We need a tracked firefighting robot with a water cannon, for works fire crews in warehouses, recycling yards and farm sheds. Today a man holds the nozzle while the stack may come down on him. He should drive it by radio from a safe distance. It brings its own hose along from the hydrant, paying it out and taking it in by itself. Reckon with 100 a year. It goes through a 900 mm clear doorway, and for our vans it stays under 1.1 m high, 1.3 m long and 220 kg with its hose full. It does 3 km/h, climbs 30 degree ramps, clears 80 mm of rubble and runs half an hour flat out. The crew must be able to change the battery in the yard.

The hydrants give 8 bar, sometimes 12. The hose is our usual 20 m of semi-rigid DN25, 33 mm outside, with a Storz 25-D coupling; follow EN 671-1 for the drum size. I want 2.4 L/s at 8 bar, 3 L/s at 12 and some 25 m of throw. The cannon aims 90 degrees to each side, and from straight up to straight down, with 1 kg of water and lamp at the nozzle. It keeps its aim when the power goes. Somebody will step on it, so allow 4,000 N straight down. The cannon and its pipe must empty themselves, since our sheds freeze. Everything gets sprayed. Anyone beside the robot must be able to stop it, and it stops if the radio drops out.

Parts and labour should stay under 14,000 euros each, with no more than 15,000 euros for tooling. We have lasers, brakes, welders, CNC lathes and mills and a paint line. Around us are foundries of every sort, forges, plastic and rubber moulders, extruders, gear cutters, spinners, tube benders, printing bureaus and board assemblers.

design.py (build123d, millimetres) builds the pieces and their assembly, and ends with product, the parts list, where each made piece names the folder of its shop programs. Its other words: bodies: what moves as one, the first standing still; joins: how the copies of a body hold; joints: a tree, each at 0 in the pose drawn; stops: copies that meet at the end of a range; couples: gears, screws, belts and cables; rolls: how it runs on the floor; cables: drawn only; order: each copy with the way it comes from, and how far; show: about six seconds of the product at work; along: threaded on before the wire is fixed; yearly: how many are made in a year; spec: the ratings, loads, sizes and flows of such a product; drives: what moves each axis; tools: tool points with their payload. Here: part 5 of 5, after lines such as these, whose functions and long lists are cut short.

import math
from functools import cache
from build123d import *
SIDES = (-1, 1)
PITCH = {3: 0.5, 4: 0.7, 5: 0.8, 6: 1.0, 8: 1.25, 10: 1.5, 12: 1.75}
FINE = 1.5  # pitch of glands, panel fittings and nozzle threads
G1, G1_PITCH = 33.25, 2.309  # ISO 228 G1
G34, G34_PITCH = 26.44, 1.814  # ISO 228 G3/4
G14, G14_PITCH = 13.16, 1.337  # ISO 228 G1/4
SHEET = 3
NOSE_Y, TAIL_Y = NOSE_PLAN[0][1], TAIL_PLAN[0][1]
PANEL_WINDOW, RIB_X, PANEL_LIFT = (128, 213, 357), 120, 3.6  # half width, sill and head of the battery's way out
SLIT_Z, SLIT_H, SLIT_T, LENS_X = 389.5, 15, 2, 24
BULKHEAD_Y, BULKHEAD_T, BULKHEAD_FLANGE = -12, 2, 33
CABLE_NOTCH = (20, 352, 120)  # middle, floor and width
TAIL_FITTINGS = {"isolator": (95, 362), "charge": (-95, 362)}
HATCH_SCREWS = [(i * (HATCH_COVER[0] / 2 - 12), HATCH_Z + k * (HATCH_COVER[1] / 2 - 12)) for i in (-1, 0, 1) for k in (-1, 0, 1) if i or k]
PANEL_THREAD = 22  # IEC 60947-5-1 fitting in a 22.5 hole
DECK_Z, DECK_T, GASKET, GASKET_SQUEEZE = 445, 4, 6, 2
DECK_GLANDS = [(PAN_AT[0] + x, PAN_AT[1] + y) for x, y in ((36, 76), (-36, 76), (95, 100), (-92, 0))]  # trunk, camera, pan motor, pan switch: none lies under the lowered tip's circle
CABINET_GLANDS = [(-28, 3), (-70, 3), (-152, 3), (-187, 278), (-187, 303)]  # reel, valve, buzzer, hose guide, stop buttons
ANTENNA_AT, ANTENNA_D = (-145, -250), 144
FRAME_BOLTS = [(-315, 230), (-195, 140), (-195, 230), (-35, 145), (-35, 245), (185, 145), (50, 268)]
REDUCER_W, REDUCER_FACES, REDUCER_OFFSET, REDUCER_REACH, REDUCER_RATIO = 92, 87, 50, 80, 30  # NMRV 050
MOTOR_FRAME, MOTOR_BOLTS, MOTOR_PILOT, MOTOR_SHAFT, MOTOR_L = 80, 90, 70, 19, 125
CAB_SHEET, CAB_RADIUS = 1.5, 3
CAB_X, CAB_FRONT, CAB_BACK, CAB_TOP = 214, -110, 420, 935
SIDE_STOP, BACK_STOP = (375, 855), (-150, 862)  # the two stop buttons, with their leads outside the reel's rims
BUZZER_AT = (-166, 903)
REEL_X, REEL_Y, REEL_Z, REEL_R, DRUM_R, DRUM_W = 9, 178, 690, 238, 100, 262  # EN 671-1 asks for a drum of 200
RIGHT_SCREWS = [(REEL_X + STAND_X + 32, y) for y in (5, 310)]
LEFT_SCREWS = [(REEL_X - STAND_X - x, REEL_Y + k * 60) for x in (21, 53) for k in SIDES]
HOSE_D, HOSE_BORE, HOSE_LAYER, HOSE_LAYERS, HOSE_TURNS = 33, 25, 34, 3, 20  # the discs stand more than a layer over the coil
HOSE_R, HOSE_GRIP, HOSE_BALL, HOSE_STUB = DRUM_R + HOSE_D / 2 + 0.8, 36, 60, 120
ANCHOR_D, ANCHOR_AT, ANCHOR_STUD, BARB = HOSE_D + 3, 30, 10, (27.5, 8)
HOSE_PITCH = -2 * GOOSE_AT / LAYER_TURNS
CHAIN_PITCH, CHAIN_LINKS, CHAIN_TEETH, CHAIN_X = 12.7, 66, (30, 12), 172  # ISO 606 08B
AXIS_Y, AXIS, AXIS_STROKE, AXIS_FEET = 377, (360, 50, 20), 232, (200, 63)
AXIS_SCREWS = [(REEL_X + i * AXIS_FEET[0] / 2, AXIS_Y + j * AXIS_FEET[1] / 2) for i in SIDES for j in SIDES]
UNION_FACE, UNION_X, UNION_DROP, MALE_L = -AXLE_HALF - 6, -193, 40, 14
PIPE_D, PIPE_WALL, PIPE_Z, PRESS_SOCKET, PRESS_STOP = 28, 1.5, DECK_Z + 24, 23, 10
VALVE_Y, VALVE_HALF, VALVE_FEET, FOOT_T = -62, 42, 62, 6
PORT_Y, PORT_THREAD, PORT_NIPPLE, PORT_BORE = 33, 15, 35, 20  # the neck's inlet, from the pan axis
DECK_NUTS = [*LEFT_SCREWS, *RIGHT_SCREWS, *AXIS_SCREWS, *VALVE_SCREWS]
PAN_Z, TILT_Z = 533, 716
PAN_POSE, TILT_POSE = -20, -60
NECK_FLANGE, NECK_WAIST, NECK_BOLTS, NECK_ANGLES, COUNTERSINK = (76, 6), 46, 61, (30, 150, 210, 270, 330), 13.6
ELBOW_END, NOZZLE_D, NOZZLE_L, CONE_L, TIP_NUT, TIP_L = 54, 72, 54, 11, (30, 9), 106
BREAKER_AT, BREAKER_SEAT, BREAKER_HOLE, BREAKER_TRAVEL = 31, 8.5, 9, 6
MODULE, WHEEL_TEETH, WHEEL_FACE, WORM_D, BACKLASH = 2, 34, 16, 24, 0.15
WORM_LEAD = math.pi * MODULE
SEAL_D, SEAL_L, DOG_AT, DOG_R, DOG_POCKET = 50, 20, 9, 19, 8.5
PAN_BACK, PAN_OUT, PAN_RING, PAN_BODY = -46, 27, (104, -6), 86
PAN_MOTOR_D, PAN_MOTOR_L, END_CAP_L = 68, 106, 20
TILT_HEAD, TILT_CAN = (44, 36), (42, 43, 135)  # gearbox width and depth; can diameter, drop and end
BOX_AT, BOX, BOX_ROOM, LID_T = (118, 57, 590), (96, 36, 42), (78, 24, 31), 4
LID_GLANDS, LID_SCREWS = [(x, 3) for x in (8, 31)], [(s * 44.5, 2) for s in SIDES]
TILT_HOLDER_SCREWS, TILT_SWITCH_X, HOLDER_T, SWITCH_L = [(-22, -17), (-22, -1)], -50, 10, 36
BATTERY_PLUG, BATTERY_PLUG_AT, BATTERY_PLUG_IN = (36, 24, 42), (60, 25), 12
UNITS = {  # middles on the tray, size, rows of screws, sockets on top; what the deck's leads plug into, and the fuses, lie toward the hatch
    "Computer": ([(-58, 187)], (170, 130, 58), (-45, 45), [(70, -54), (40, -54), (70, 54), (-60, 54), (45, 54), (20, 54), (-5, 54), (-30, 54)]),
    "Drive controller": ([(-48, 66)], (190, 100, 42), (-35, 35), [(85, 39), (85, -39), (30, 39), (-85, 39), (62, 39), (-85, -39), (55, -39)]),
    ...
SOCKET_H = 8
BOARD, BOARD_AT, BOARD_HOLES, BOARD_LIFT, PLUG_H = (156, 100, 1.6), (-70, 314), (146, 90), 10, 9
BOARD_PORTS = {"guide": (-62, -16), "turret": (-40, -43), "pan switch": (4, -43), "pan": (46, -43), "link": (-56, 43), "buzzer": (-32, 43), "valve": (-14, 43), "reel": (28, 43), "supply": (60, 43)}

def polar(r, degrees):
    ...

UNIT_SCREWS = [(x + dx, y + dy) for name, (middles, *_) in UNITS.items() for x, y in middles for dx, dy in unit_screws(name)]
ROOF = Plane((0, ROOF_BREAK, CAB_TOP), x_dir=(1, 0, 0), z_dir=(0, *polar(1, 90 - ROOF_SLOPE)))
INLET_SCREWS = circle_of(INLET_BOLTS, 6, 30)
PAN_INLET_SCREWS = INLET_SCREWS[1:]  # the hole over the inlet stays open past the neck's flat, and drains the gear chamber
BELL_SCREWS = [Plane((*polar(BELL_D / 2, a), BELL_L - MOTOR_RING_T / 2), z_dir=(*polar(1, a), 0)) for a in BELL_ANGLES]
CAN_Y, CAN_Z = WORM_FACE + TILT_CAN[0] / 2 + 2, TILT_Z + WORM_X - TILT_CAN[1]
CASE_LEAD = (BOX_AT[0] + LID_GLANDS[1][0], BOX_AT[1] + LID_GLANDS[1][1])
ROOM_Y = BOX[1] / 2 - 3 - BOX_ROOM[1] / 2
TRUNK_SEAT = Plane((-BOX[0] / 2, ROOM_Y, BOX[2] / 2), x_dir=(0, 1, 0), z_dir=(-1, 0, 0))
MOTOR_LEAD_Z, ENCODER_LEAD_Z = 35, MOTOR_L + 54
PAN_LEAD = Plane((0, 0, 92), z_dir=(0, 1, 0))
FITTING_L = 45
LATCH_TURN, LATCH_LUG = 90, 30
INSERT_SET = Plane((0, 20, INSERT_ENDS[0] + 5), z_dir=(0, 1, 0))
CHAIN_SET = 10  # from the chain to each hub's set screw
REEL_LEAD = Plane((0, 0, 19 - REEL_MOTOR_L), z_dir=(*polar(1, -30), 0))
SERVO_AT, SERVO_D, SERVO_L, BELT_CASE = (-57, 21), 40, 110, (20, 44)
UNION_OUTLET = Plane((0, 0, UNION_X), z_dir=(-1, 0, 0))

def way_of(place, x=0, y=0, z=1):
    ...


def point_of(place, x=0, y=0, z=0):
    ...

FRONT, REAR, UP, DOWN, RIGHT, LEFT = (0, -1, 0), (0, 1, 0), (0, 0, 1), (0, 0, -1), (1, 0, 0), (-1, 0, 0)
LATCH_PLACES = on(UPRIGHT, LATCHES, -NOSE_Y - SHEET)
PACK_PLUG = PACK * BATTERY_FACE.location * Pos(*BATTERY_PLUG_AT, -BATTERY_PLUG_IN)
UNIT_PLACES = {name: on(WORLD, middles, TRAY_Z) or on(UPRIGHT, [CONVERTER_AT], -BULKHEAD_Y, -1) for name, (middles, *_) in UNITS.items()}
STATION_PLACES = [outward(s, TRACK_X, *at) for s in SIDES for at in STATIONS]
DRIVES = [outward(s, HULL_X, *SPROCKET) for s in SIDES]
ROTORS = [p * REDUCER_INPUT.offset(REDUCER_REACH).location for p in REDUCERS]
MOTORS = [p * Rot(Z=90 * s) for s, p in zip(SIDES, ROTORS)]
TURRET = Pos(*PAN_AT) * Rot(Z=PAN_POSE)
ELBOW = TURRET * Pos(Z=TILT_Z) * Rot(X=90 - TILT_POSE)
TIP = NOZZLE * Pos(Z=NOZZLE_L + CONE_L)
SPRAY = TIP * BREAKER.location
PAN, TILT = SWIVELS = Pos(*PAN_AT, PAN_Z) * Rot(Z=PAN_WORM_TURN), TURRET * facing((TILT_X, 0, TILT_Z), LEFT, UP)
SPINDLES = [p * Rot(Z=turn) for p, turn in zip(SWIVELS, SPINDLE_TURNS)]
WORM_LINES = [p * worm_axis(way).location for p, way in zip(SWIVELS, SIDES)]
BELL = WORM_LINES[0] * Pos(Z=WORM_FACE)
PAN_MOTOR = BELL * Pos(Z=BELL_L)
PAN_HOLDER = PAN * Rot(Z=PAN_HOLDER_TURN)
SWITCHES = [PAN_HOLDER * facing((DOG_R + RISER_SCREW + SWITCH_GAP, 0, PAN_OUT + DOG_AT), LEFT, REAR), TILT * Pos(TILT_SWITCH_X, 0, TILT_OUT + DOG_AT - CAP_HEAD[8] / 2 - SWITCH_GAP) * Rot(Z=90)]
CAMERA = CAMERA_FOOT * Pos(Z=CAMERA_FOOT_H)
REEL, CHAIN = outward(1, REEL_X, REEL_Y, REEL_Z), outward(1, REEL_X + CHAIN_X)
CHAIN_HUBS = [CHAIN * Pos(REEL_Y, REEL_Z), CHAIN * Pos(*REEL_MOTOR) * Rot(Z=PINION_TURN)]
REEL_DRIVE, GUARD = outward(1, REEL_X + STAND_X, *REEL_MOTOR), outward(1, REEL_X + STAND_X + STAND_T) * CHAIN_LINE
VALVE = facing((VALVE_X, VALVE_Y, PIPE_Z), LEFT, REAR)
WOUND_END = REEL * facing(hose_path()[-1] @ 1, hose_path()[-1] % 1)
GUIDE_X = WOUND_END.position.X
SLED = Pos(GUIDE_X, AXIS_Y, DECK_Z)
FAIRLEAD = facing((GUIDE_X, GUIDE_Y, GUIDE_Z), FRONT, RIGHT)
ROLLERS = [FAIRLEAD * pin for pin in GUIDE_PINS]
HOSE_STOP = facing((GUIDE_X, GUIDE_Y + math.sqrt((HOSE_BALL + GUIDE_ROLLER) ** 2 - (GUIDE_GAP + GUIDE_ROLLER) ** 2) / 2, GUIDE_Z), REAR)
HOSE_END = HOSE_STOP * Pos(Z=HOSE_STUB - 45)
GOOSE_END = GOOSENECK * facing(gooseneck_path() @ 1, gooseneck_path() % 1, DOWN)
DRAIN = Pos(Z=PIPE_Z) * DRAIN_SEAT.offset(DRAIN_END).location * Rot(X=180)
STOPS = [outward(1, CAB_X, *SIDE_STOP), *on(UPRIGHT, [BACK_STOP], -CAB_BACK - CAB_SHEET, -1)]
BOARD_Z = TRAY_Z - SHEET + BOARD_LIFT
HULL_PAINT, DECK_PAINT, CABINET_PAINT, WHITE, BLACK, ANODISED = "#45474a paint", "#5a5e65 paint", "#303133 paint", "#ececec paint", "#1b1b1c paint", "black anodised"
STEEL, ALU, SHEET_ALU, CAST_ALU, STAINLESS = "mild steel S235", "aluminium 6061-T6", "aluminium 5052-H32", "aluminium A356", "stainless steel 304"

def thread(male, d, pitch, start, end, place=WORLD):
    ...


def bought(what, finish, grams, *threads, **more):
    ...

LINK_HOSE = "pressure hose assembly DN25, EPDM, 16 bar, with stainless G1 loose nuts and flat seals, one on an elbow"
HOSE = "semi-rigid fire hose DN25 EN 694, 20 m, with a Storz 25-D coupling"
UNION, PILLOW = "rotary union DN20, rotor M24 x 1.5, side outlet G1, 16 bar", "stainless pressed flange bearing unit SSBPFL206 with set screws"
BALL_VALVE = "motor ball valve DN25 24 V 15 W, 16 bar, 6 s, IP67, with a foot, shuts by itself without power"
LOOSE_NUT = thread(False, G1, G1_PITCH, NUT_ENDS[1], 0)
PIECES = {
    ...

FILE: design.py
    "Stop button": bought("latching emergency stop button 22 mm, 60 V 3 A", "red plastic", 60, thread(True, PANEL_THREAD, FINE, 0, -20)),
    "Isolator": bought("battery isolator switch 60 V 100 A", "red plastic", 140, thread(True, PANEL_THREAD, FINE, 0, -20)),
    "Charge socket": bought("charging socket with cap, 60 V 10 A", "black plastic", 50, thread(True, PANEL_THREAD, FINE, 0, -20)),
    "Battery": bought("slide-in LiFePO4 battery 48 V 30 Ah with protection board, thermistor and main fuse", BLACK, 14000),
    "Battery plug": bought("keyed two-pole battery plug 60 V 120 A with a catch", "orange plastic", 80),
    "Computer": bought("fanless industrial computer 48 V 30 W with radio modem, GNSS receiver and a PoE port", BLACK, 1600),
    "Drive controller": bought("two-channel brushless controller 48 V 2 x 50 A with brake outputs", "#1f8fc4 paint", 900),
    "Converter": bought("DC-DC converter 48 V to 24 V 600 W", "aluminium", 700),
    "Contactor": bought("contactor 48 V 100 A with suppressed coil and mirror contact", "black plastic", 330),
    "Precharge unit": bought("precharge module 48 V with fuse, relay, 10 ohm 50 W resistor, time-out and a contactor output", "aluminium", 160),
    "Stop receiver": bought("fail-safe radio stop receiver 48 V 2 W with a stop button loop, two forced relay outputs and a feedback input", "yellow plastic", 200),
    "Fuse box": bought("fuse box 58 V with fuses of 80 A, 20 A, 10 A and 2 x 3 A, and a minus bar", "black plastic", 340),
    "Inertial unit": bought("inertial measurement unit 5 V 0.5 W", "black plastic", 70),
    "Floor drain": bought("duckbill drain for a hole of 12", "black rubber", 1.5, material="rubber EPDM"),
    "Drain valve": bought("automatic drain valve G1/4 stainless, 16 bar, open under 0.5 bar", "stainless steel", 45, thread(True, G14, G14_PITCH, 0, 10)),
    "Flange bearing": bought(PILLOW, "stainless steel", 150),
    "Bearing insert": bought(PILLOW, "stainless steel", 230, thread(False, 5, PITCH[5], 0, -5, INSERT_SET.location)),
    "Reel chain wheel": bought("chain wheel 08B, 30 teeth, bore 20 with keyway", "blackened steel", 680, thread(False, 6, PITCH[6], (-20, 0, CHAIN_SET), (-10, 0, CHAIN_SET))),
    "Motor chain wheel": bought("chain wheel 08B, 12 teeth, D bore 12", "blackened steel", 160, thread(False, 6, PITCH[6], (-16, 0, CHAIN_SET), (-6, 0, CHAIN_SET))),
    "Chain": bought(f"roller chain 08B, {CHAIN_LINKS} links", "steel", 575),
    "Hose": bought(HOSE, "red rubber", 8350, material="rubber EPDM"),
    "Hose end": bought(HOSE, "red rubber", 50, material="rubber EPDM"),
    "Hose stop": bought("split stop ball 60 for a hose of 33", "black rubber", 85, material="rubber EPDM"),
    "Hose anchor": bought("hose clamp 33 stainless with a stud M6", "stainless steel", 16, thread(True, 6, PITCH[6], (ANCHOR_D / 2, 0, 0), (ANCHOR_D / 2 + ANCHOR_STUD, 0, 0))),
    "Hose clamp": bought("hose clamp 33 stainless", "stainless steel", 9),
    "Hose coupling": bought(HOSE, "aluminium", 120, material=ALU),
    "Union body": bought(UNION, "brass", 600, thread(True, G1, G1_PITCH, UNION_DROP, UNION_DROP + MALE_L, UNION_OUTLET.location)),
    "Union rotor": bought(UNION, "stainless steel", 80, thread(True, 24, FINE, UNION_FACE + 6, UNION_FACE + 20)),
    "Link hose": bought(LINK_HOSE, "black rubber", 120, material="rubber EPDM"),
    "Link nut": bought(LINK_HOSE, "stainless steel", 170, LOOSE_NUT),
    "Link elbow": bought(LINK_HOSE, "stainless steel", 260, LOOSE_NUT),
    "Valve body": bought(BALL_VALVE, "#b5332a paint", 950, *(thread(True, G1, G1_PITCH, s * VALVE_HALF, s * (VALVE_HALF - MALE_L)) for s in SIDES)),
    "Valve ball": bought(BALL_VALVE, "stainless steel", 130),
    "Press union": bought("press union 28 x G1 stainless with a loose nut and a flat seal", "stainless steel", 150, LOOSE_NUT),
    "Press elbow": bought("press elbow 28 x G1 stainless with a loose nut and a flat seal", "stainless steel", 220, LOOSE_NUT),
    "Port nipple": bought("reducing nipple G3/4 x G1 stainless, flat sealing", "stainless steel", 130, thread(True, G34, G34_PITCH, 0, 3 - PORT_THREAD), thread(True, G1, G1_PITCH, PORT_NIPPLE, PORT_NIPPLE - MALE_L)),
}


def of(name, *numbers):
    return [f"{name}-{k}" for k in numbers or (1,)]


def run(name, count, after=0):
    return of(name, *range(after + 1, after + count + 1))


def one(*names):
    return [f"{name}-1" for name in names]


def rings(use, *numbers):
    return of(f"{use} bearing inner", *numbers) + of(f"{use} bearing outer", *numbers)


def hinge(name, on_body, place, axis=None, **more):
    return {"name": name, "type": "hinge", "on": on_body, "moves": name, "at": point_of(place), "axis": axis or way_of(place), **more}


def put(copies, way=None, travel=40, **more):
    return {"put": [copies] if isinstance(copies, str) else copies, **({"from": way, "travel": travel} if way else {}), **more}


def back(way):
    return tuple(-v for v in way)


def group(name, way, travel, *steps, **more):
    return [{"group": name, "steps": list(steps)}, put("@" + name, way, travel, **more)]


def joined(how, first, *others):
    return [[first, other, how] for other in others]


SIDE_NAMES, STATION_NAMES = ("left", "right"), ("idler", "front wheel", "middle wheel", "rear wheel", "carrier")
bodies, joints, couples, joins = {"hull": one("Tub")}, [], [], []

for i, side in enumerate(SIDE_NAMES):
    drive, sprocket = f"{side} drive", f"Sprocket-{i + 1}"
    bodies[drive] = [f"{name}-{i + 1}" for name in ("Sprocket", "Sprocket ring", "Drive axle", "Drive spacer", "Seal sleeve", "Reducer output")]
    bodies[drive] += run("Ring screw", 4, 4 * i) + run("Drive key", 2, 2 * i) + run("Drive bearing inner", 2, 2 * i) + of("End washer", 17 + i) + of("Axle bolt", 17 + i)
    bodies[f"{side} motor"] = of("Drive rotor", i + 1) + of("Reducer input", i + 1)
    joints += [hinge(drive, "hull", DRIVES[i], RIGHT), hinge(f"{side} motor", "hull", ROTORS[i])]
    couples.append({"follows": f"{side} motor", "drive": drive, "ratio": REDUCER_RATIO, "between": of("Reducer input", i + 1) + of("Reducer output", i + 1), "unit": True})
    joins += joined("press", f"Drive housing-{i + 1}", *run("Drive bearing outer", 2, 2 * i), f"Lip seal-{i + 1}") + joined("press", f"Idler pilot-{i + 1}", *run("Idler half", 2, 2 * i))
    joins += joined("weld", f"Track frame-{i + 1}", f"Tension lug-{i + 1}")
    for k, station in enumerate(STATION_NAMES):
        name, n = f"{side} {station}", 5 * i + k
        wheels = of("Road wheel", 4 * i + k, 4 * i + k) if k else of("Idler half", 2 * i + 2, 2 * i + 1)
        bodies[name] = sorted({*wheels}) + run("Wheel bearing outer", 2, 2 * n) + ([] if k else of("Idler pilot", i + 1) + run("Idler bolt", 4, 4 * i) + run("Idler nut", 4, 4 * i))
        joints.append(hinge(name, "hull", STATION_PLACES[n], RIGHT))
        couples.append({"follows": name, "drive": drive, "between": [wheels[0], sprocket], "belt": f"Track-{i + 1}"})
        joins += [[wheel, outer, "press"] for wheel, outer in zip(wheels, run("Wheel bearing outer", 2, 2 * n))]


def turning_with(i):
    return [f"{name}-{i + 1}" for name in ("Worm wheel", "Swivel key", "Socket seal")] + run("Swivel bearing inner", 2, 2 * i)


bodies["pan"] = turning_with(0) + one("Pan spindle", "Pan sleeve", "Loop", "Tilt housing", "Tilt cap", "Worm sleeve", "Tilt motor", "Tilt switch holder", "Grease plug", "Grease nipple", "Camera foot", "Flame camera", "Camera lens",
                                      "Monitor bracket", "Motor case", "Junction box", "Junction lid", "Lid gasket", "Terminal strip", "Trunk gland", "Trunk gland nut", "Aiming nut")
bodies["pan"] += run("Riser set screw", 2) + run("Tilt inlet screw", 6) + run("Cap screw", 4, 4) + run("Swivel bearing outer", 2, 2) + run("Worm bearing outer", 2, 2) + run("Worm cap screw", 4, 4) + run("Tilt motor screw", 4)
bodies["pan"] += run("Holder screw", 2, 2) + run("Camera screw", 2) + run("Bracket screw", 2) + run("Case screw", 4) + run("Lid screw", 3) + run("Lid gland", 2) + run("Lid gland nut", 2)
bodies["pan"] += [f"{name}-2" for name in ("Seal bush", "Running seal", "Swivel seal", "Cap gasket", "Worm cap", "Limit switch")] + run("Switch nut", 2, 2) + run("Worm gasket", 2, 2)
bodies["tilt"] = turning_with(1) + one("Tilt spindle", "Tilt sleeve", "Elbow", "Lamp screw", "Nozzle body", "Nozzle cone", "Tip nut", "Tip", "Breaker bush", "Seal follower", "Breaker nut", "Pin seal") + run("Elbow set screw", 2)
bodies["spray"] = one("Breaker pin", "Breaker grip")
bodies["pan worm"] = one("Worm", "Worm washer", "Worm screw", "Coupling", "Pan motor shaft") + run("Worm bearing inner", 2)
bodies["tilt worm"] = [f"{name}-2" for name in ("Worm", "Worm washer", "Worm screw")] + one("Tilt motor output") + run("Worm bearing inner", 2, 2)
bodies["reel"] = one("Reel axle", "Reel drum", "Gooseneck", "Hose barb", "Hose", "Hose clamp", "Hose anchor", "Anchor nut", "Reel key", "Reel chain wheel", "Hub screw", "Union rotor")
bodies["reel"] += run("Reel disc", 2) + run("Bearing insert", 2) + run("Insert screw", 2)
bodies["reel pinion"] = one("Motor chain wheel", "Reel motor shaft") + of("Hub screw", 2)
bodies["valve"] = one("Valve ball")
bodies["guide"] = one("Guide carriage", "Guide arm", "Hose guide") + run("Arm screw", 4) + run("Guide screw", 4)
bodies["hose end"] = one("Hose end", "Hose stop", "Hose coupling") + of("Hose clamp", 2)

SPRAY_TURN = 360 * BREAKER_TRAVEL / PITCH[6]
GUIDE_RANGE = [round(REEL_X + s * AXIS_STROKE / 2 - GUIDE_X, 2) for s in SIDES]
stops = [{"joint": "spray", "at": SPRAY_TURN, "between": one("Breaker grip", "Breaker nut")}]
stops += [{"joint": "guide", "at": end, "between": one("Guide carriage", "Guide axis")} for end in GUIDE_RANGE]
# Pan and tilt are read by absolute encoders, which keep their place without power; the switches back them up at both ends.
joints += [
    hinge("pan", "hull", PAN, range=[-90 - PAN_POSE, 90 - PAN_POSE]),
    hinge("tilt", "pan", TILT, range=[-90 - TILT_POSE, 90 - TILT_POSE]),
    hinge("pan worm", "hull", WORM_LINES[0], way_of(PAN, 0, 1, 0)),
    hinge("tilt worm", "pan", WORM_LINES[1], way_of(TILT, 0, 1, 0)),
    hinge("spray", "tilt", SPRAY, back(way_of(SPRAY)), type="screw", pitch=PITCH[6], range=[0, SPRAY_TURN], holds_by=one("Pin seal", "Breaker pin")),
    hinge("reel", "hull", REEL),
    hinge("reel pinion", "hull", REEL_DRIVE),
    hinge("valve", "hull", VALVE, UP, range=[0, 90]),
    hinge("guide", "hull", SLED, RIGHT, type="slide", range=GUIDE_RANGE),
    hinge("hose end", "guide", HOSE_STOP, RIGHT, slack=True),  # hangs on the hose's free span, with its ball in the guide
]
for k, name in enumerate(("top roller", "left roller", "bottom roller", "right roller")):
    bodies[name] = of("Guide roller", k + 1)
    joints.append(hinge(name, "guide", ROLLERS[k]))
for i, side in enumerate(SIDE_NAMES):
    name, pair = f"{side} latch", of("Latch cam", i + 1) + of("Panel latch", i + 1)
    bodies[name] = pair[:1]
    joints.append(hinge(name, "hull", LATCH_PLACES[i], range=[0, LATCH_TURN], holds_by=pair))
    stops += [{"joint": name, "at": end, "between": pair} for end in (0, LATCH_TURN)]
couples += [
    {"follows": "pan worm", "drive": "pan", "ratio": -WHEEL_TEETH, "between": of("Worm", 1) + of("Worm wheel", 1)},
    {"follows": "tilt worm", "drive": "tilt", "ratio": -WHEEL_TEETH, "between": of("Worm", 2) + of("Worm wheel", 2)},
    {"follows": "reel pinion", "drive": "reel", "between": one("Motor chain wheel", "Reel chain wheel"), "belt": "Chain-1"},
]

CABINET_SIDES = one("Left cabinet side", "Right cabinet side")
# The hull is MIG welded; deck, cabinet, reel and pipe are TIG welded.
joins += joined("weld", "Tub-1", *one("Nose", "Chin", "Tail", "Bulkhead", "Top frame", "Battery frame"), *run("Tow eye", 2)) + joined("weld", "Nose-1", *one("Chin", "Panel frame", "Top frame")) + joined("weld", "Tail-1", "Top frame-1")
joins += joined("weld", "Battery tray-1", *one("Battery frame", "Bulkhead", "Battery strap")) + joined("weld", "Front panel-1", *run("Panel rib", 2))
joins += joined("weld", "Deck-1", "Backing plate-1", *run("Deck rib", 2), *run("Deck post", 4), *run("Cleat", 4))
joins += joined("weld", "Cabinet front-1", "Cabinet roof-1", *CABINET_SIDES) + joined("weld", "Cabinet roof-1", *CABINET_SIDES) + joined("weld", "Handle rail-1", "Cabinet roof-1", *CABINET_SIDES)
joins += joined("weld", "Reel axle-1", "Gooseneck-1", *run("Reel disc", 2)) + joined("weld", "Reel drum-1", *run("Reel disc", 2)) + joined("weld", "Gooseneck-1", "Hose barb-1") + joined("weld", "Feed pipe-1", "Drain socket-1")

joins += joined("press", "Tub-1", *run("Tray post", 4)) + joined("press", "Battery frame-1", *run("Battery nut", 4)) + joined("press", "Tail-1", *run("Hatch nut", len(HATCH_SCREWS)))
joins += joined("press", "Bulkhead-1", *run("Unit nut", 4, len(UNIT_SCREWS))) + joined("press", "Battery-1", "Battery plug-1")
joins += joined("press", "Electronics tray-1", *run("Board post", 4), *run("Unit nut", len(UNIT_SCREWS)))
joins += joined("press", "Deck-1", *run("Deck nut", len(DECK_NUTS)))
joins += [join for i, side in enumerate(CABINET_SIDES) for join in joined("press", side, *run("Back nut", 3, 3 * i))]
joins += joined("glue", "Panel frame-1", "Slit strip-1") + joined("glue", "Top frame-1", "Deck gasket-1")
joins += joined("crimp", "Feed pipe-1", *one("Press union", "Press elbow")) + joined("crimp", "Link hose-1", *one("Link nut", "Link elbow"))
joins += [[*one(cover, gasket), "glue"] for cover, gasket in (("Front panel", "Panel gasket"), ("Hatch cover", "Hatch gasket"), ("Motor bell", "Bell gasket"), ("Junction lid", "Lid gasket"))]
joins += joined("glue", "Battery strap-1", *run("Strap pad", 2))
joins += joined("clamp", "Hose-1", *one("Hose clamp", "Hose anchor")) + joined("press", "Hose-1", "Gooseneck-1") + joined("clamp", "Hose end-1", "Hose clamp-2", "Hose stop-1")
joins += joined("clamp", "Pan motor-1", "Band clamp-1") + joined("solder", "Tip-1", "Breaker bush-1")
joins += joined("glue", "Neck-1", "Seal bush-1") + joined("glue", "Loop-1", "Seal bush-2")
joins += joined("press", "Pan spindle-1", *run("Swivel bearing inner", 2)) + joined("press", "Tilt spindle-1", *run("Swivel bearing inner", 2, 2))
joins += joined("press", "Worm-1", "Worm bearing inner-2") + joined("press", "Worm-2", "Worm bearing inner-4") + joined("press", "Pan cap-1", "Swivel seal-1") + joined("press", "Tilt cap-1", "Swivel seal-2")


def drive_steps(i):
    out, n, side = (SIDES[i], 0, 0), i + 1, SIDE_NAMES[i]
    return [
        *group(f"{side} gearmotor", None, 0, put([f"Reducer {part}-{n}" for part in ("case", "output", "input")]), put(of("Drive motor", n) + of("Drive rotor", n), FRONT, 50), put(run("Motor screw", 4, 4 * i), FRONT, 25),
               path=[[-75 * SIDES[i], 0, 0], [0, -30, 0], [0, 0, 360]]),
        put(run("Drive bolt", 4, 4 * i), out, 50),
        *group(f"{side} sprocket", out, 60, put(f"Sprocket-{n}"), put(f"Sprocket ring-{n}", back(out)), put(run("Ring screw", 4, 4 * i), back(out))),
        put(f"End washer-{16 + n}", out), put(f"Axle bolt-{16 + n}", out),
        put(f"Track-{n}", in_place="wound"),  # endless: laid on with the idler let back, then tensioned and locked from outside
    ]


def track_steps(i):
    out, n, side, bolts = (SIDES[i], 0, 0), i + 1, SIDE_NAMES[i], len(FRAME_BOLTS)
    inboard, outboard = (range(10 * i + first, 10 * i + 11, 2) for first in (1, 2))
    from_inside = [[-70 * SIDES[i], 0, 0], [0, -22, 0], [0, 0, 340]]
    return [
        put(f"Drive gasket-{n}", out),
        *group(f"{side} cartridge", out, 110, put(f"Drive housing-{n}"), put(rings("Drive", 2 * i + 1), back(out)), put(f"Drive axle-{n}", back(out), 125), put(f"Drive spacer-{n}", out, 100), put(rings("Drive", 2 * i + 2), out, 80),
               put(f"Seal sleeve-{n}", out, 65), put(f"Lip seal-{n}", out, 65), put(run("Drive key", 2, 2 * i), REAR, 20)),
        put(run("Frame spacer", bolts, bolts * i), out),
        *group(f"{side} bogie", out, 130, put(f"Track frame-{n}"), put(f"Tension lug-{n}", out), put(run("Wheel axle", 4, 4 * i) + of("Idler axle", n), out), put(run("End washer", 4, 4 * i), back(out)), put(run("Axle bolt", 4, 4 * i), back(out)),
               put(f"Idler slide-{n}", back(out)), *group(f"{side} tensioner", None, 0, put(f"Tension screw-{n}"), put(f"Tension nut-{n}", FRONT, 75), path=[[0, 66, 0], [30 * SIDES[i], 0, 0]]),
               put(rings("Wheel", *inboard), out, 110), put(run("Wheel spacer", 5, 5 * i), out, 110), put(run("Road wheel", 4, 4 * i), out, 110),
               *group(f"{side} idler halves", out, 110, put(f"Idler half-{2 * i + 2}"), put(f"Idler pilot-{n}", out), put(f"Idler half-{2 * i + 1}", out), put(run("Idler bolt", 4, 4 * i), out, 60), put(run("Idler nut", 4, 4 * i), back(out))),
               put(rings("Wheel", *outboard), out), put(run("End washer", 4, 8 + 4 * i) + of("Idler washer", n), out), put(run("Axle bolt", 4, 8 + 4 * i), out), put(f"Idler axle bolt-{n}", out, 135)),
        put(run("Bonded seal", bolts, bolts * i), path=from_inside), put(run("Frame bolt", bolts, bolts * i), path=from_inside),
    ]


def swivel_steps(i):
    name, n, out, motor = ("Pan", "Tilt")[i], i + 1, way_of(SWIVELS[i]), way_of(WORM_LINES[i])
    return [
        put(run(f"{name} inlet screw", len((PAN_INLET_SCREWS, INLET_SCREWS)[i])), out, 80),
        *group(f"{name} seal", out, 70, put(f"Seal bush-{n}"), put(f"Running seal-{n}", out, 10)),
        *group(f"{name} rotor", out, 70, put(f"{name} spindle-1"), put(rings("Swivel", 2 * i + 1), out, 125), put(f"Swivel key-{n}", way_of(SPINDLES[i], 1, 0, 0), 15),
               put(f"Worm wheel-{n}", out, 120), put(rings("Swivel", 2 * i + 2), out, 95), put(f"{name} sleeve-1", out, 90), put(f"Socket seal-{n}", out, 15)),
        put(f"Cap gasket-{n}", out, 95), *group(f"{name} cover", out, 95, put(f"{name} cap-1"), put(f"Swivel seal-{n}", out, 10)),
        put(run("Cap screw", 4, 4 * i), out, 20),
        *group(f"{name} screw", motor, 90, put(f"Worm-{n}"), put(rings("Worm", 2 * i + 2), motor, 50), lead=WORM_LEAD, at=point_of(WORM_LINES[i])),
        put(rings("Worm", 2 * i + 1), back(motor)), put(f"Worm washer-{n}", back(motor), 25), put(f"Worm screw-{n}", back(motor), 30),
        put(f"Worm gasket-{2 * i + 1}", back(motor), 10), put(f"Worm cap-{n}", back(motor), 25), put(run("Worm cap screw", 4, 4 * i), back(motor), 20), put(f"Worm gasket-{2 * i + 2}", motor, 25),
    ]


def monitor_steps():
    motor, radial, jet, spray = way_of(BELL), way_of(PAN_HOLDER, 1, 0, 0), way_of(ELBOW), way_of(SPRAY)
    right, rear = way_of(TURRET, 1, 0, 0), way_of(TURRET, 0, 1, 0)
    return [
        *group("base", UP, 60, put("Foot plate-1"), put("Neck-1", UP), *(put(f"Neck nut-{k + 1}", (*polar(1, a), 0)) for k, a in enumerate(NECK_ANGLES)), put(run("Neck screw", len(NECK_ANGLES)), DOWN, 25), put("Port nipple-1", REAR, 30),
               put("Pan housing-1", UP, 50), *swivel_steps(0), put("Grease nipple-2", way_of(PAN, 1, 0, 0), 15),
               put("Motor bell-1", motor), put(run("Bell screw", 4), motor, 60), put("Coupling-1", motor, 45), put("Bell gasket-1", motor, 10),
               *group("pan drive", motor, 40, put(one("Pan motor", "Pan motor shaft")), put("Band clamp-1", back(motor), 70), put("Motor ring-1", back(motor)), put(run("Gearhead screw", 4), back(motor))),
               *(put(f"Pilot screw-{k + 1}", way_of(BELL * plane.location), 15) for k, plane in enumerate(BELL_SCREWS)),
               put("Encoder gasket-1", motor, 20), put("Encoder cap-1", motor, 20), put(run("Encoder cap screw", 2), motor, 25),
               put("Pan switch holder-1", radial), put(run("Holder screw", 2), radial), put("Switch nut-2", UP, 20), put("Limit switch-1", radial), put("Switch nut-1", radial, 20)),
        put(run("Foot bolt", 4), UP, 25),
        *group("head", UP, 50, put("Loop-1"),
               *group("tilt case", back(right), 130, put("Tilt housing-1"), put("Tilt switch holder-1", DOWN), put(run("Holder screw", 2, 2), DOWN, 20)),
               *swivel_steps(1), put("Switch nut-4", rear, 80), put("Limit switch-2", back(right), 80), put("Switch nut-3", back(right), 60), put("Worm sleeve-1", rear), put(one("Tilt motor", "Tilt motor output"), rear), put(run("Tilt motor screw", 4), rear, 50),
               put("Grease plug-1", back(rear), 20), put("Grease nipple-1", UP, 15), put("Camera foot-1", UP, 15), put(run("Camera screw", 2), UP, 15), put("Aiming nut-1", UP, 20), put(one("Flame camera", "Camera lens"), UP, 20),
               *group("cases", right, 110, put("Junction box-1"), put("Terminal strip-1", UP), put("Lid screw-3", UP), put("Trunk gland nut-1", path=[[8 * v for v in right], [0, 0, 40]]), put("Trunk gland-1", back(right), 15),
                      *group("lid", UP, 20, put("Junction lid-1"), put(run("Lid gland", 2), UP, 15), put(run("Lid gland nut", 2), DOWN, 10), put("Lid gasket-1", DOWN, 10)), put(run("Lid screw", 2), UP, 18),
                      put("Monitor bracket-1", back(rear)), put("Motor case-1", rear), put(run("Case screw", 4), back(rear), 15)),
               put(run("Bracket screw", 2), rear, 15),
               *group("nozzle", back(right), 45, put("Elbow-1"), put("Lamp screw-1", way_of(ELBOW, 0, 1, 0), 15), put("Nozzle body-1", jet, 20), put("Nozzle cone-1", jet, 20),
                      *group("tip", jet, 20, put("Tip-1"), put("Tip nut-1", back(jet), 30), put("Breaker bush-1", spray, 10), put("Breaker pin-1", spray, 30), put("Pin seal-1", spray, 30),
                             put("Seal follower-1", spray, 30), put("Breaker nut-1", spray, 35), put("Breaker grip-1", spray, 15))),
               put("Elbow set screw-1", back(jet), 30), put("Elbow set screw-2", jet, 30)),
        put("Riser set screw-1", back(rear), 15), put("Riser set screw-2", rear, 15),
    ]


def reel_steps():
    drain, left, right, axis = back(way_of(DRAIN)), *(len(screws) for screws in (LEFT_SCREWS, RIGHT_SCREWS, AXIS_SCREWS))
    return [
        *group("feed", None, 0, put("Feed pipe-1"), put("Drain socket-1", drain, 10), put("Drain valve-1", drain, 15), put("Press union-1", FRONT, 30), put("Press elbow-1", REAR, 30),
               path=[[0, 25, 0], [0, 0, 24], [0, 220, 0], [0, 0, 400]]),
        put(one("Guide axis", "Guide carriage"), UP, 20), put(run("Stand screw", axis, left + right), UP, 20), put("Guide arm-1", UP, 20), put(run("Arm screw", 4), UP, 20),
        *group("reel unit", UP, 60, put("Reel axle-1"), put("Gooseneck-1", UP, 15), put("Hose anchor-1", way_of(GOOSE_END), 50), put("Hose clamp-1", way_of(GOOSE_END), 40), put("Hose barb-1", way_of(GOOSE_END), 15),
               put("Reel disc-2", RIGHT, 80), put("Reel drum-1", LEFT, 320), put("Reel disc-1", LEFT, 50),
               put("Anchor nut-1", LEFT, 15), put("Hose-1", in_place="wound"),
               *(step for i, out in enumerate((LEFT, RIGHT)) for step in group(f"{SIDE_NAMES[i]} bearing", out, 70, put(of("Flange bearing", i + 1) + of("Bearing insert", i + 1)), put(run("Bearing bolt", 2, 2 * i), back(out), 30))),
               put("Left reel stand-1", LEFT, 50), put("Right reel stand-1", RIGHT, 80), put(run("Bearing nut", 2), LEFT, 20), put(run("Bearing nut", 2, 2), RIGHT, 20), put(run("Insert screw", 2), UP, 220)),
        put(run("Stand screw", left + right), UP, 20), put(one("Reel motor", "Reel motor shaft"), path=[[-48, 0, 0], [0, -90, 0], [0, 0, 450]]), put(run("Reel motor screw", 4), RIGHT, 20), put("Reel key-1", REAR, 15),
        put(one("Reel chain wheel", "Motor chain wheel"), RIGHT), *(put(f"Hub screw-{k + 1}", way_of(hub, -1, 0, 0), 12) for k, hub in enumerate(CHAIN_HUBS)), put("Chain-1", in_place="wound"),  # closed with a spring link
        put(run("Guard post", 2), RIGHT, 45), put("Chain guard-1", path=[[40, 0, 0], [0, 0, 330]]), put(run("Guard screw", 2), RIGHT, 15),
        put(one("Valve body", "Valve ball"), LEFT, 20), put(run("Stand screw", 2, left + right + axis), UP, 20),
        *group("inlet", LEFT, 45, put(one("Union body", "Union rotor")), put(one("Link nut", "Link hose", "Link elbow"), FRONT, 20)),
    ]


order = [
    put("Tub-1"), put("Tow eye-1", LEFT, 80), put("Tow eye-2", RIGHT, 80),
    *group("battery bay", UP, 320, put("Battery frame-1"), put("Battery tray-1", REAR, 20), put("Battery strap-1", UP, 40)),
    *group("partition", UP, 340, put("Bulkhead-1"), put(run("Unit nut", 4, len(UNIT_SCREWS)), FRONT, 45)),
    put("Chin-1", FRONT, 180), put("Nose-1", FRONT, 100), put("Tail-1", REAR, 100), put("Panel frame-1", REAR, 30), put("Top frame-1", UP, 50),
    put(run("Hatch nut", len(HATCH_SCREWS)), path=[[0, -80, 0], [0, 0, 320]]), put(run("Tray post", 4), DOWN, 25), put(run("Floor drain", 2), UP, 20), put(run("Battery nut", 4), REAR, 10), put(run("Strap pad", 2), DOWN, 20),
    *track_steps(0), *track_steps(1), *drive_steps(0), *drive_steps(1),
    put("Slit strip-1", FRONT, 10), put("Front camera-1", path=[[0, 70, 0], [0, 0, 80]]), put("Camera nut-1", path=[[0, 70, 0], [0, 0, 80]]),
    *group("electronics", UP, 320, put("Electronics tray-1"), put(run("Board post", 4) + run("Unit nut", len(UNIT_SCREWS)), DOWN, 15), put([copy for name, (middles, *_) in UNITS.items() if middles for copy in run(name, len(middles))], UP, 80),
           put(run("Unit screw", len(UNIT_SCREWS)), UP, 15), put("Monitor board-1", UP), put(run("Board screw", 4), UP, 10)),
    put(run("Tray screw", 4), UP, 330), put("Converter-1", path=[[0, 20, 0], [0, 0, 200]]), put(run("Unit screw", 4, len(UNIT_SCREWS)), REAR, 15), put(one("Isolator", "Charge socket"), REAR, 50), put(run("Fitting nut", 2), FRONT, 50),
    put("Battery-1", FRONT, 400), put(run("Battery screw", 4), FRONT, 80), put("Battery plug-1", FRONT, 90),
    *group("panel", None, 0, put("Front panel-1"), put(run("Panel rib", 2), REAR, 20), put("Panel gasket-1", REAR, 35), path=[[0, 0, PANEL_LIFT], [0, -40, 0]]),
    *(step for n, place in enumerate(LATCH_PLACES, 1) for step in group(f"latch {n}", None, 0, put(of("Panel latch", n) + of("Latch cam", n)), put(f"Latch nut-{n}", FRONT, 15),
                                                                        turn={"at": point_of(place), "axis": FRONT, "angle": LATCH_TURN}, path=[[0, 35, 0], [50 * SIDES[n - 1], 0, 0], [0, 30, 0], [0, 0, 80]])),
    put("Deck gasket-1", UP, 50),
    *group("deck unit", UP, 200, put("Deck-1"), put(["Backing plate-1", *run("Deck rib", 2), *run("Deck post", 4)], DOWN), put(run("Cleat", 4), UP), put(run("Deck nut", len(DECK_NUTS)), DOWN, 10),
           put([*run("Deck gland", len(DECK_GLANDS)), *run("Cabinet gland", len(CABINET_GLANDS)), "Antenna-1"], UP, 20), put([*run("Deck gland nut", len(DECK_GLANDS)), *run("Cabinet gland nut", len(CABINET_GLANDS)), "Stud nut-1"], DOWN, 20),
           *monitor_steps(), *reel_steps(),
           *group("cabinet", UP, 490, put("Cabinet roof-1"), put("Handle rail-1", tuple(-ROOF.z_dir)), put(CABINET_SIDES[0], LEFT), put(CABINET_SIDES[1], RIGHT), put(run("Back nut", 6), FRONT, 560), put("Cabinet front-1", DOWN, 500), put("Buzzer-1", FRONT),
                  put("Stud nut-2", path=[[0, 40, 0], [0, 0, -500]]), put(run("Handle foot", 2), tuple(ROOF.z_dir), 25), put(run("Handle screw", 2), tuple(-ROOF.z_dir), 500),
                  put("Handle-1", tuple(ROOF.z_dir), 25), put(run("Bail screw", 2), LEFT, 20), put(run("Bail screw", 2, 2), RIGHT, 20), put("Stop button-1", RIGHT, 50), put("Fitting nut-3", path=[[-55, 0, 0], [0, 0, -420]])),
           put(run("Cabinet screw", 2), LEFT, 15), put(run("Cabinet screw", 2, 2), RIGHT, 15)),
    put(run("Deck screw", 4), DOWN, 20),
    *group("hatch", REAR, 30, put("Hatch cover-1"), put("Hatch gasket-1", FRONT, 10), put(run("Cover washer", len(HATCH_SCREWS)), FRONT, 10)), put(run("Hatch screw", len(HATCH_SCREWS)), REAR, 15),
    *group("back", REAR, 60, put("Cabinet back-1"), put("Stop button-2", REAR, 50), put("Fitting nut-4", FRONT, 50)),
    put(run("Back screw", 6), REAR, 15), put(["Hose guide-1", *run("Guide roller", 4)], REAR, 60), put(run("Guide screw", 4), UP, 20),
    put("Hose end-1", REAR, 60), put("Hose stop-1", REAR, 110), put("Hose clamp-2", REAR, 30), put("Hose coupling-1", REAR, 45),
]


def lead(d, *points, finish="black rubber", body="hull"):
    """A cable along a line of corners, each rounded to a little over three diameters. A name among the points changes the body."""
    held = []
    for p in points:
        body = p if isinstance(p, str) else body
        held += [] if isinstance(p, str) else [(body, Vector(p))]
    ways = [(b - a).normalized() for (_, a), (_, b) in zip(held, held[1:])]
    through = [(*held[0], ways[0])]
    for (body, corner), before, after in zip(held[1:], ways, ways[1:]):
        reach = 3.4 * d * math.tan(math.radians(before.get_angle(after)) / 2)
        through += [(body, corner - before * reach, before), (body, corner + after * reach, after)] if reach > 0.5 else [(body, corner, after)]
    return {"d": d, "finish": finish, "through": [[body, [round(v, 1) for v in at], [round(v, 3) for v in way]] for body, at, way in (*through, (*held[-1], ways[-1]))]}


def socket(unit, k, copy=0):
    _, size, _, sockets = UNITS[unit]
    return point_of(UNIT_PLACES[unit][copy], *sockets[k], size[2] + SOCKET_H)


def port(name):
    return BOARD_AT[0] + BOARD_PORTS[name][0], BOARD_AT[1] + BOARD_PORTS[name][1], BOARD_Z + BOARD[2] + PLUG_H


def rise(point, z):
    """From a socket straight up to a height."""
    return point, (*point[:2], z)


def drop(point, z):
    return rise(point, z)[::-1]


def pole(way, x):
    """From the battery's plug sideways, and back along the battery through the bulkhead."""
    start = point_of(PACK_PLUG, BATTERY_PLUG[0] / 2, way * 5, BATTERY_PLUG[2] - 12)
    return start, (x, *start[1:]), (x, 40, start[2])


def tail_lead(name, dx=0):
    x, z = TAIL_FITTINGS[name]
    return (x + dx, TAIL_Y - FITTING_L, z), (x + dx, TAIL_Y - FITTING_L - 18, z)


def notch(dx, z):
    """Forward through the notch in the bulkhead."""
    return [(CABLE_NOTCH[0] + dx, BULKHEAD_Y + dy, z) for dy in (35, -45)]


def across(d, start, z, end, *between, **more):
    """From one socket of the tray to another, at a height."""
    return lead(d, *rise(start, z), *((*p, z) for p in between), *drop(end, z), **more)


def to_deck(start, z, gland, dx=None):
    """From a socket up to a gland of the deck, through the notch if dx is given."""
    return *rise(start, z), *(notch(dx, z) if dx is not None else ()), *drop((*gland, DECK_Z), z)


def turret(x, y, z):
    return point_of(TURRET, x, y, z)


def lid_lead(k, z):
    x, y = BOX_AT[0] + LID_GLANDS[k][0], BOX_AT[1] + LID_GLANDS[k][1]
    return turret(x, y, BOX_AT[2] + 24), turret(x, y, z)


# Rails: 48 V 30 Ah battery, plug, 80 A fuse, isolator, two contactors in series, drive controller (2 x 20 A, 2 x 45 A peak); every return ends on the fuse box's minus bar.
# The first contactor closes onto the precharge module, which bridges the second: 5.2 A at most through 10 ohms, and at 95 % of the battery's voltage it closes the second.
# Both mirror contacts are in the stop receiver's feedback loop, so one welded contactor neither defeats a stop nor allows the next start.
# The outer poles of the contactors go to the fuse box in the full section, so no thin wire hangs on the 80 A fuse. The charge socket has a 10 A fuse of its own on the battery's side.
# From the isolator's side, 3 A fuses feed the computer (0.7 A) and the stop receiver, whose two relays feed the first coil and the precharge module while it hears the operator and neither stop button is pressed.
# From the drives' side a 20 A fuse feeds the converter, which gives 24 V 25 A. The monitor board takes it by a 30 A plug and a 20 A fuse (13 A running, 18 A with all peaks), and makes 5 V 0.5 A for its processor and the encoders.
# So a stop button, the operator's stop or a lost link cuts every motor: the spring brakes fall in, the worms lock, and the valve shuts.
# Each drive motor has a power cable, and a cable for its encoder and brake, from the drive controller, which the computer commands over CAN.
# The board's two large bridges (limited to 10 A) drive pan and reel, its two small ones (3.6 A peak) tilt and valve. The pan and reel cables carry motor and encoder; the pan switch and the buzzer have their own.
# Pan switch, tilt switch and buzzer each have a resettable fuse of 0.2 A. The hose guide's servo has a 3 A fuse, and the RS-485 link in the same cable.
# The trunk takes tilt motor, encoder and tilt switch to the junction box. The flame camera has an Ethernet lead from the computer's PoE port.
# Front camera, inertial unit and two of the antenna's three leads plug into the computer, the third into the stop receiver. Every lead of the deck unplugs through the hatch.
RED = "red rubber"
GLAND_TRUNK, GLAND_CAMERA, GLAND_PAN, GLAND_SWITCH = DECK_GLANDS
GLAND_REEL, GLAND_VALVE, GLAND_BUZZER, GLAND_GUIDE, GLAND_STOP = CABINET_GLANDS
TRUNK_Y, TRUNK_Z = BOX_AT[1] + ROOM_Y, BOX_AT[2] + TRUNK_SEAT.origin.Z
PAN_PLUG, ON_DECK = point_of(PAN_MOTOR * PAN_LEAD.location, z=PAN_MOTOR_D / 2 + 5), DECK_Z + 4
REEL_PLUG, VALVE_PLUG = point_of(REEL_DRIVE * REEL_LEAD.location, z=29 + SOCKET_H), (GLAND_VALVE[0], VALVE_Y + 24, PIPE_Z + 50)
SERVO_PLUG = (REEL_X + (BELT_CASE[0] - AXIS[0]) / 2, AXIS_Y + SERVO_AT[0], DECK_Z + BELT_CASE[1])
CONVERTER_IN, CONVERTER_OUT = socket("Converter", 0), socket("Converter", 1)
MOTOR_PLUGS, ENCODER_PLUGS = ([point_of(p, r + SOCKET_H, 0, z) for p in MOTORS] for r, z in ((MOTOR_FRAME / 2, MOTOR_LEAD_Z), (29, ENCODER_LEAD_Z)))
cables = [
    lead(7, *pole(1, 152), (150, 110, 255), (150, 310, 255), *drop(socket("Fuse box", 9), 255), finish=RED),
    lead(7, *rise(socket("Fuse box", 4), 362), *tail_lead("isolator", 5)[::-1], finish=RED),
    lead(7, *tail_lead("isolator", -5), (90, 290, 362), *drop(socket("Contactor", 0), 320), finish=RED),
    across(7, socket("Contactor", 1), 270, socket("Contactor", 3, 1), finish=RED),
    across(7, socket("Contactor", 1, 1), 280, socket("Drive controller", 0), finish=RED),
    across(7, socket("Contactor", 2, 1), 240, socket("Precharge unit", 0), finish=RED),
    across(7, socket("Precharge unit", 1), 255, socket("Contactor", 0, 1), finish=RED),
    across(4, socket("Precharge unit", 2), 226, socket("Contactor", 4, 1)),
    across(4, socket("Stop receiver", 4), 222, socket("Precharge unit", 3), (68, 200), (68, 80)),
    across(7, socket("Drive controller", 1), 295, socket("Fuse box", 1)),
    lead(7, *rise(socket("Fuse box", 0), 255), (40, 170, 255), (140, 75, 236), *pole(-1, 140)[::-1]),
    across(7, socket("Contactor", 2), 265, socket("Fuse box", 7), finish=RED),
    across(7, socket("Contactor", 5, 1), 300, socket("Fuse box", 2), finish=RED),
    lead(6, *tail_lead("charge"), (-95, 335, 340), *drop(socket("Fuse box", 6), 300)),
    lead(7, *rise(socket("Fuse box", 3), CONVERTER_IN[2]), (CONVERTER_IN[0], 120, CONVERTER_IN[2]), CONVERTER_IN),
    lead(8, CONVERTER_OUT, (CONVERTER_OUT[0], 85, CONVERTER_OUT[2]), (20, 200, CONVERTER_OUT[2]), *drop(port("supply"), CONVERTER_OUT[2])),
    across(5, socket("Fuse box", 5), 232, socket("Computer", 2), (12, 320)),
    across(4, socket("Fuse box", 8), 215, socket("Stop receiver", 1), (99, 330), (99, 292)),
    across(4, socket("Stop receiver", 2), 240, socket("Contactor", 4), (108, 190)),
    across(4, socket("Computer", 1), 222, socket("Drive controller", 2)),
    across(4, socket("Computer", 3), 222, port("link")),
    across(4, socket("Computer", 4), 223, socket("Inertial unit", 0), (20, 266)),
    *(lead(9, *rise(socket("Drive controller", 3 + i), plug[2]), (*via, plug[2]), plug, finish="orange rubber") for i, (via, plug) in enumerate(zip(((-120, 220), (30, 224)), MOTOR_PLUGS))),
    *(lead(6, *rise(socket("Drive controller", 5 + i), 205), (socket("Drive controller", 5 + i)[0], *plug[1:]), plug) for i, plug in enumerate(ENCODER_PLUGS)),
    *(lead(3, *rise(start, z), *notch(-50, z), *drop((ANTENNA_AT[0] + dx, ANTENNA_AT[1], DECK_Z - 14), z)) for start, z, dx in ((socket("Computer", 7), 368, -4), (socket("Computer", 0), 364, 0), (socket("Stop receiver", 3), 360, 4))),
    lead(4, *rise(socket("Computer", 5), 372), *notch(10, 372), (45, -300, SLIT_Z), (LENS_X, -345, SLIT_Z), (LENS_X, NOSE_Y + SHEET + 30, SLIT_Z)),
    lead(5, *to_deck(port("pan switch"), 384, GLAND_SWITCH, -42), (*GLAND_SWITCH, PAN_Z + PAN_OUT + DOG_AT), point_of(SWITCHES[0], z=-SWITCH_L)),
    lead(7, *to_deck(port("pan"), 382, GLAND_PAN, 35), (*GLAND_PAN, 495), (150, -235, 495), (200, -280, ON_DECK), (205, -350, ON_DECK), (*PAN_PLUG[:2], ON_DECK), PAN_PLUG),
    lead(10, *to_deck(port("turret"), 392, GLAND_TRUNK, -12), (*GLAND_TRUNK, 540), (5, -235, 555), "pan", turret(-80, 40, 630), turret(30, TRUNK_Y, TRUNK_Z), turret(100, TRUNK_Y, TRUNK_Z)),
    lead(6, *to_deck(socket("Computer", 6), 376, GLAND_CAMERA, -28), (*GLAND_CAMERA, 520), (-72, -290, 570), (-58, -312, 610), "pan", turret(-32, 42, 655), turret(-5, 58, 700), turret(-5, 58, 780), point_of(CAMERA, -10, 62, 17), point_of(CAMERA, -10, 31, 17)),
    lead(4, *lid_lead(1, CAN_Z - 2), turret(TILT_CAN[2], CASE_LEAD[1], CAN_Z - 2), body="pan"),
    lead(3, *lid_lead(0, 675), turret(60, 62, 672), turret(30, 25, TILT_Z + TILT_SWITCH_X - 4), turret(22, 0, TILT_Z + TILT_SWITCH_X), point_of(SWITCHES[1], z=-SWITCH_L), body="pan"),
    lead(7, *to_deck(port("reel"), 404, GLAND_REEL), (*GLAND_REEL, REEL_PLUG[2] - (GLAND_REEL[1] - REEL_PLUG[1]) * math.tan(math.radians(30))), REEL_PLUG),
    lead(4, *to_deck(port("valve"), 398, GLAND_VALVE), (*GLAND_VALVE, VALVE_PLUG[2]), VALVE_PLUG),
    lead(6, *to_deck(port("guide"), 398, GLAND_GUIDE), (*GLAND_GUIDE, 525), *drop(SERVO_PLUG, 525)),
    lead(3, *to_deck(port("buzzer"), 404, GLAND_BUZZER), (*GLAND_BUZZER, 720), (BUZZER_AT[0], -55, 820), (BUZZER_AT[0], -55, BUZZER_AT[1]), (BUZZER_AT[0], CAB_FRONT + CAB_SHEET + 28, BUZZER_AT[1])),
    lead(5, *to_deck(socket("Stop receiver", 0), 404, GLAND_STOP), (*GLAND_STOP, 780), (BACK_STOP[0] - 5, 335, BACK_STOP[1]), point_of(STOPS[1], -5, 0, -FITTING_L)),
    lead(4, point_of(STOPS[1], 5, 0, -FITTING_L), (BACK_STOP[0] + 5, 361, BACK_STOP[1]), (90, SIDE_STOP[0], BACK_STOP[1]), (135, *SIDE_STOP), point_of(STOPS[0], z=-FITTING_L)),
    lead(HOSE_D, point_of(WOUND_END), point_of(WOUND_END, z=30), point_of(HOSE_END, z=-HOSE_STUB - 30), "hose end", point_of(HOSE_END, z=-HOSE_STUB), finish=RED, body="guide"),  # the hose's free span, which travels with the guide
]

product = {
    "name": "Tracked firefighting robot",
    "yearly": 100,
    "pieces": PIECES,
    "bodies": bodies,
    "joins": joins,
    "joints": joints,
    "stops": stops,
    "couples": couples,
    "rolls": {"along": FRONT, "wheels": [[f"{side} drive", f"Sprocket-{i + 1}"] for i, side in enumerate(SIDE_NAMES)]},  # the sprockets drive the tracks, and those roll on the floor
    "drives": [
        *({"joint": f"{side} drive", "by": of("Drive motor", i + 1) + of("Drive rotor", i + 1), "rated": 54, "peak": 110, "speed": 600, "brake": True} for i, side in enumerate(SIDE_NAMES)),
        {"joint": "pan", "by": one("Pan motor", "Pan motor shaft"), "rated": 40, "peak": 60, "speed": 24},
        {"joint": "tilt", "by": one("Tilt motor", "Tilt motor output"), "rated": 35, "peak": 55, "speed": 10},
        # The reel keeps up with the tracks on its first layer, so the hose never drives the motor over its speed. It winds at limited torque.
        # Its encoder counts the turns, and the tracks stop with three of them left on the drum.
        {"joint": "reel", "by": one("Reel motor", "Reel motor shaft"), "rated": 14, "peak": 20, "speed": 480},
        # The guide follows the reel's encoder, one hose's width a turn: 45 mm/s at the reel's full speed.
        {"joint": "guide", "by": one("Guide axis", "Guide carriage"), "rated": 300, "peak": 450, "speed": 50},
        {"joint": "valve", "by": one("Valve body", "Valve ball"), "rated": 8, "peak": 10, "speed": 15},
    ],
    "tools": [{"on": "Tip-1", "at": point_of(TIP, z=TIP_L), "payload_kg": 1}],  # the water in the nozzle, and an aiming lamp
    "cables": cables,
    "order": order,
    "show": [
        {"move": {"roll": 400, "reel": 125, "guide": -round(HOSE_PITCH * 125 / 360, 1)}, "seconds": 1.5},
        {"move": {"tilt": 85, "pan": -PAN_POSE}, "seconds": 1.5},
        {"move": {"valve": 90, "pan": 75}, "seconds": 1},
        {"move": {"pan": -35, "tilt": 105}, "seconds": 1.5},
        {"move": {"valve": 0, "pan": 0, "tilt": 0}, "seconds": 1},
    ],
    "spec": {
        "size": [820, None, 960],
        "grams": 160000,
        "volts": 48,
        "watts": 2300,
        # The jet's recoil; the swivel's pressure thrust with a man's weight on top; the hose's pull in a turn; the test pressure.
        "loads": [{"on": "Tip-1", "newtons": 130, "way": back(way_of(TIP)), "at": point_of(TIP, z=TIP_L)}, {"on": "Neck-1", "newtons": 4000, "way": DOWN},
                  {"on": "Hose guide-1", "newtons": 200, "way": RIGHT, "at": point_of(FAIRLEAD)}, {"in": "Loop-1", "bar": 12}, {"in": "Feed pipe-1", "bar": 12}],
        "flows": [{"of": "water", "bar": 8, "in": point_of(WOUND_END, z=-8), "out": point_of(TIP, z=TIP_L - 4), "open": {"valve": 90}, "shut": {"valve": 0}, "bore": 9}],
    },
}
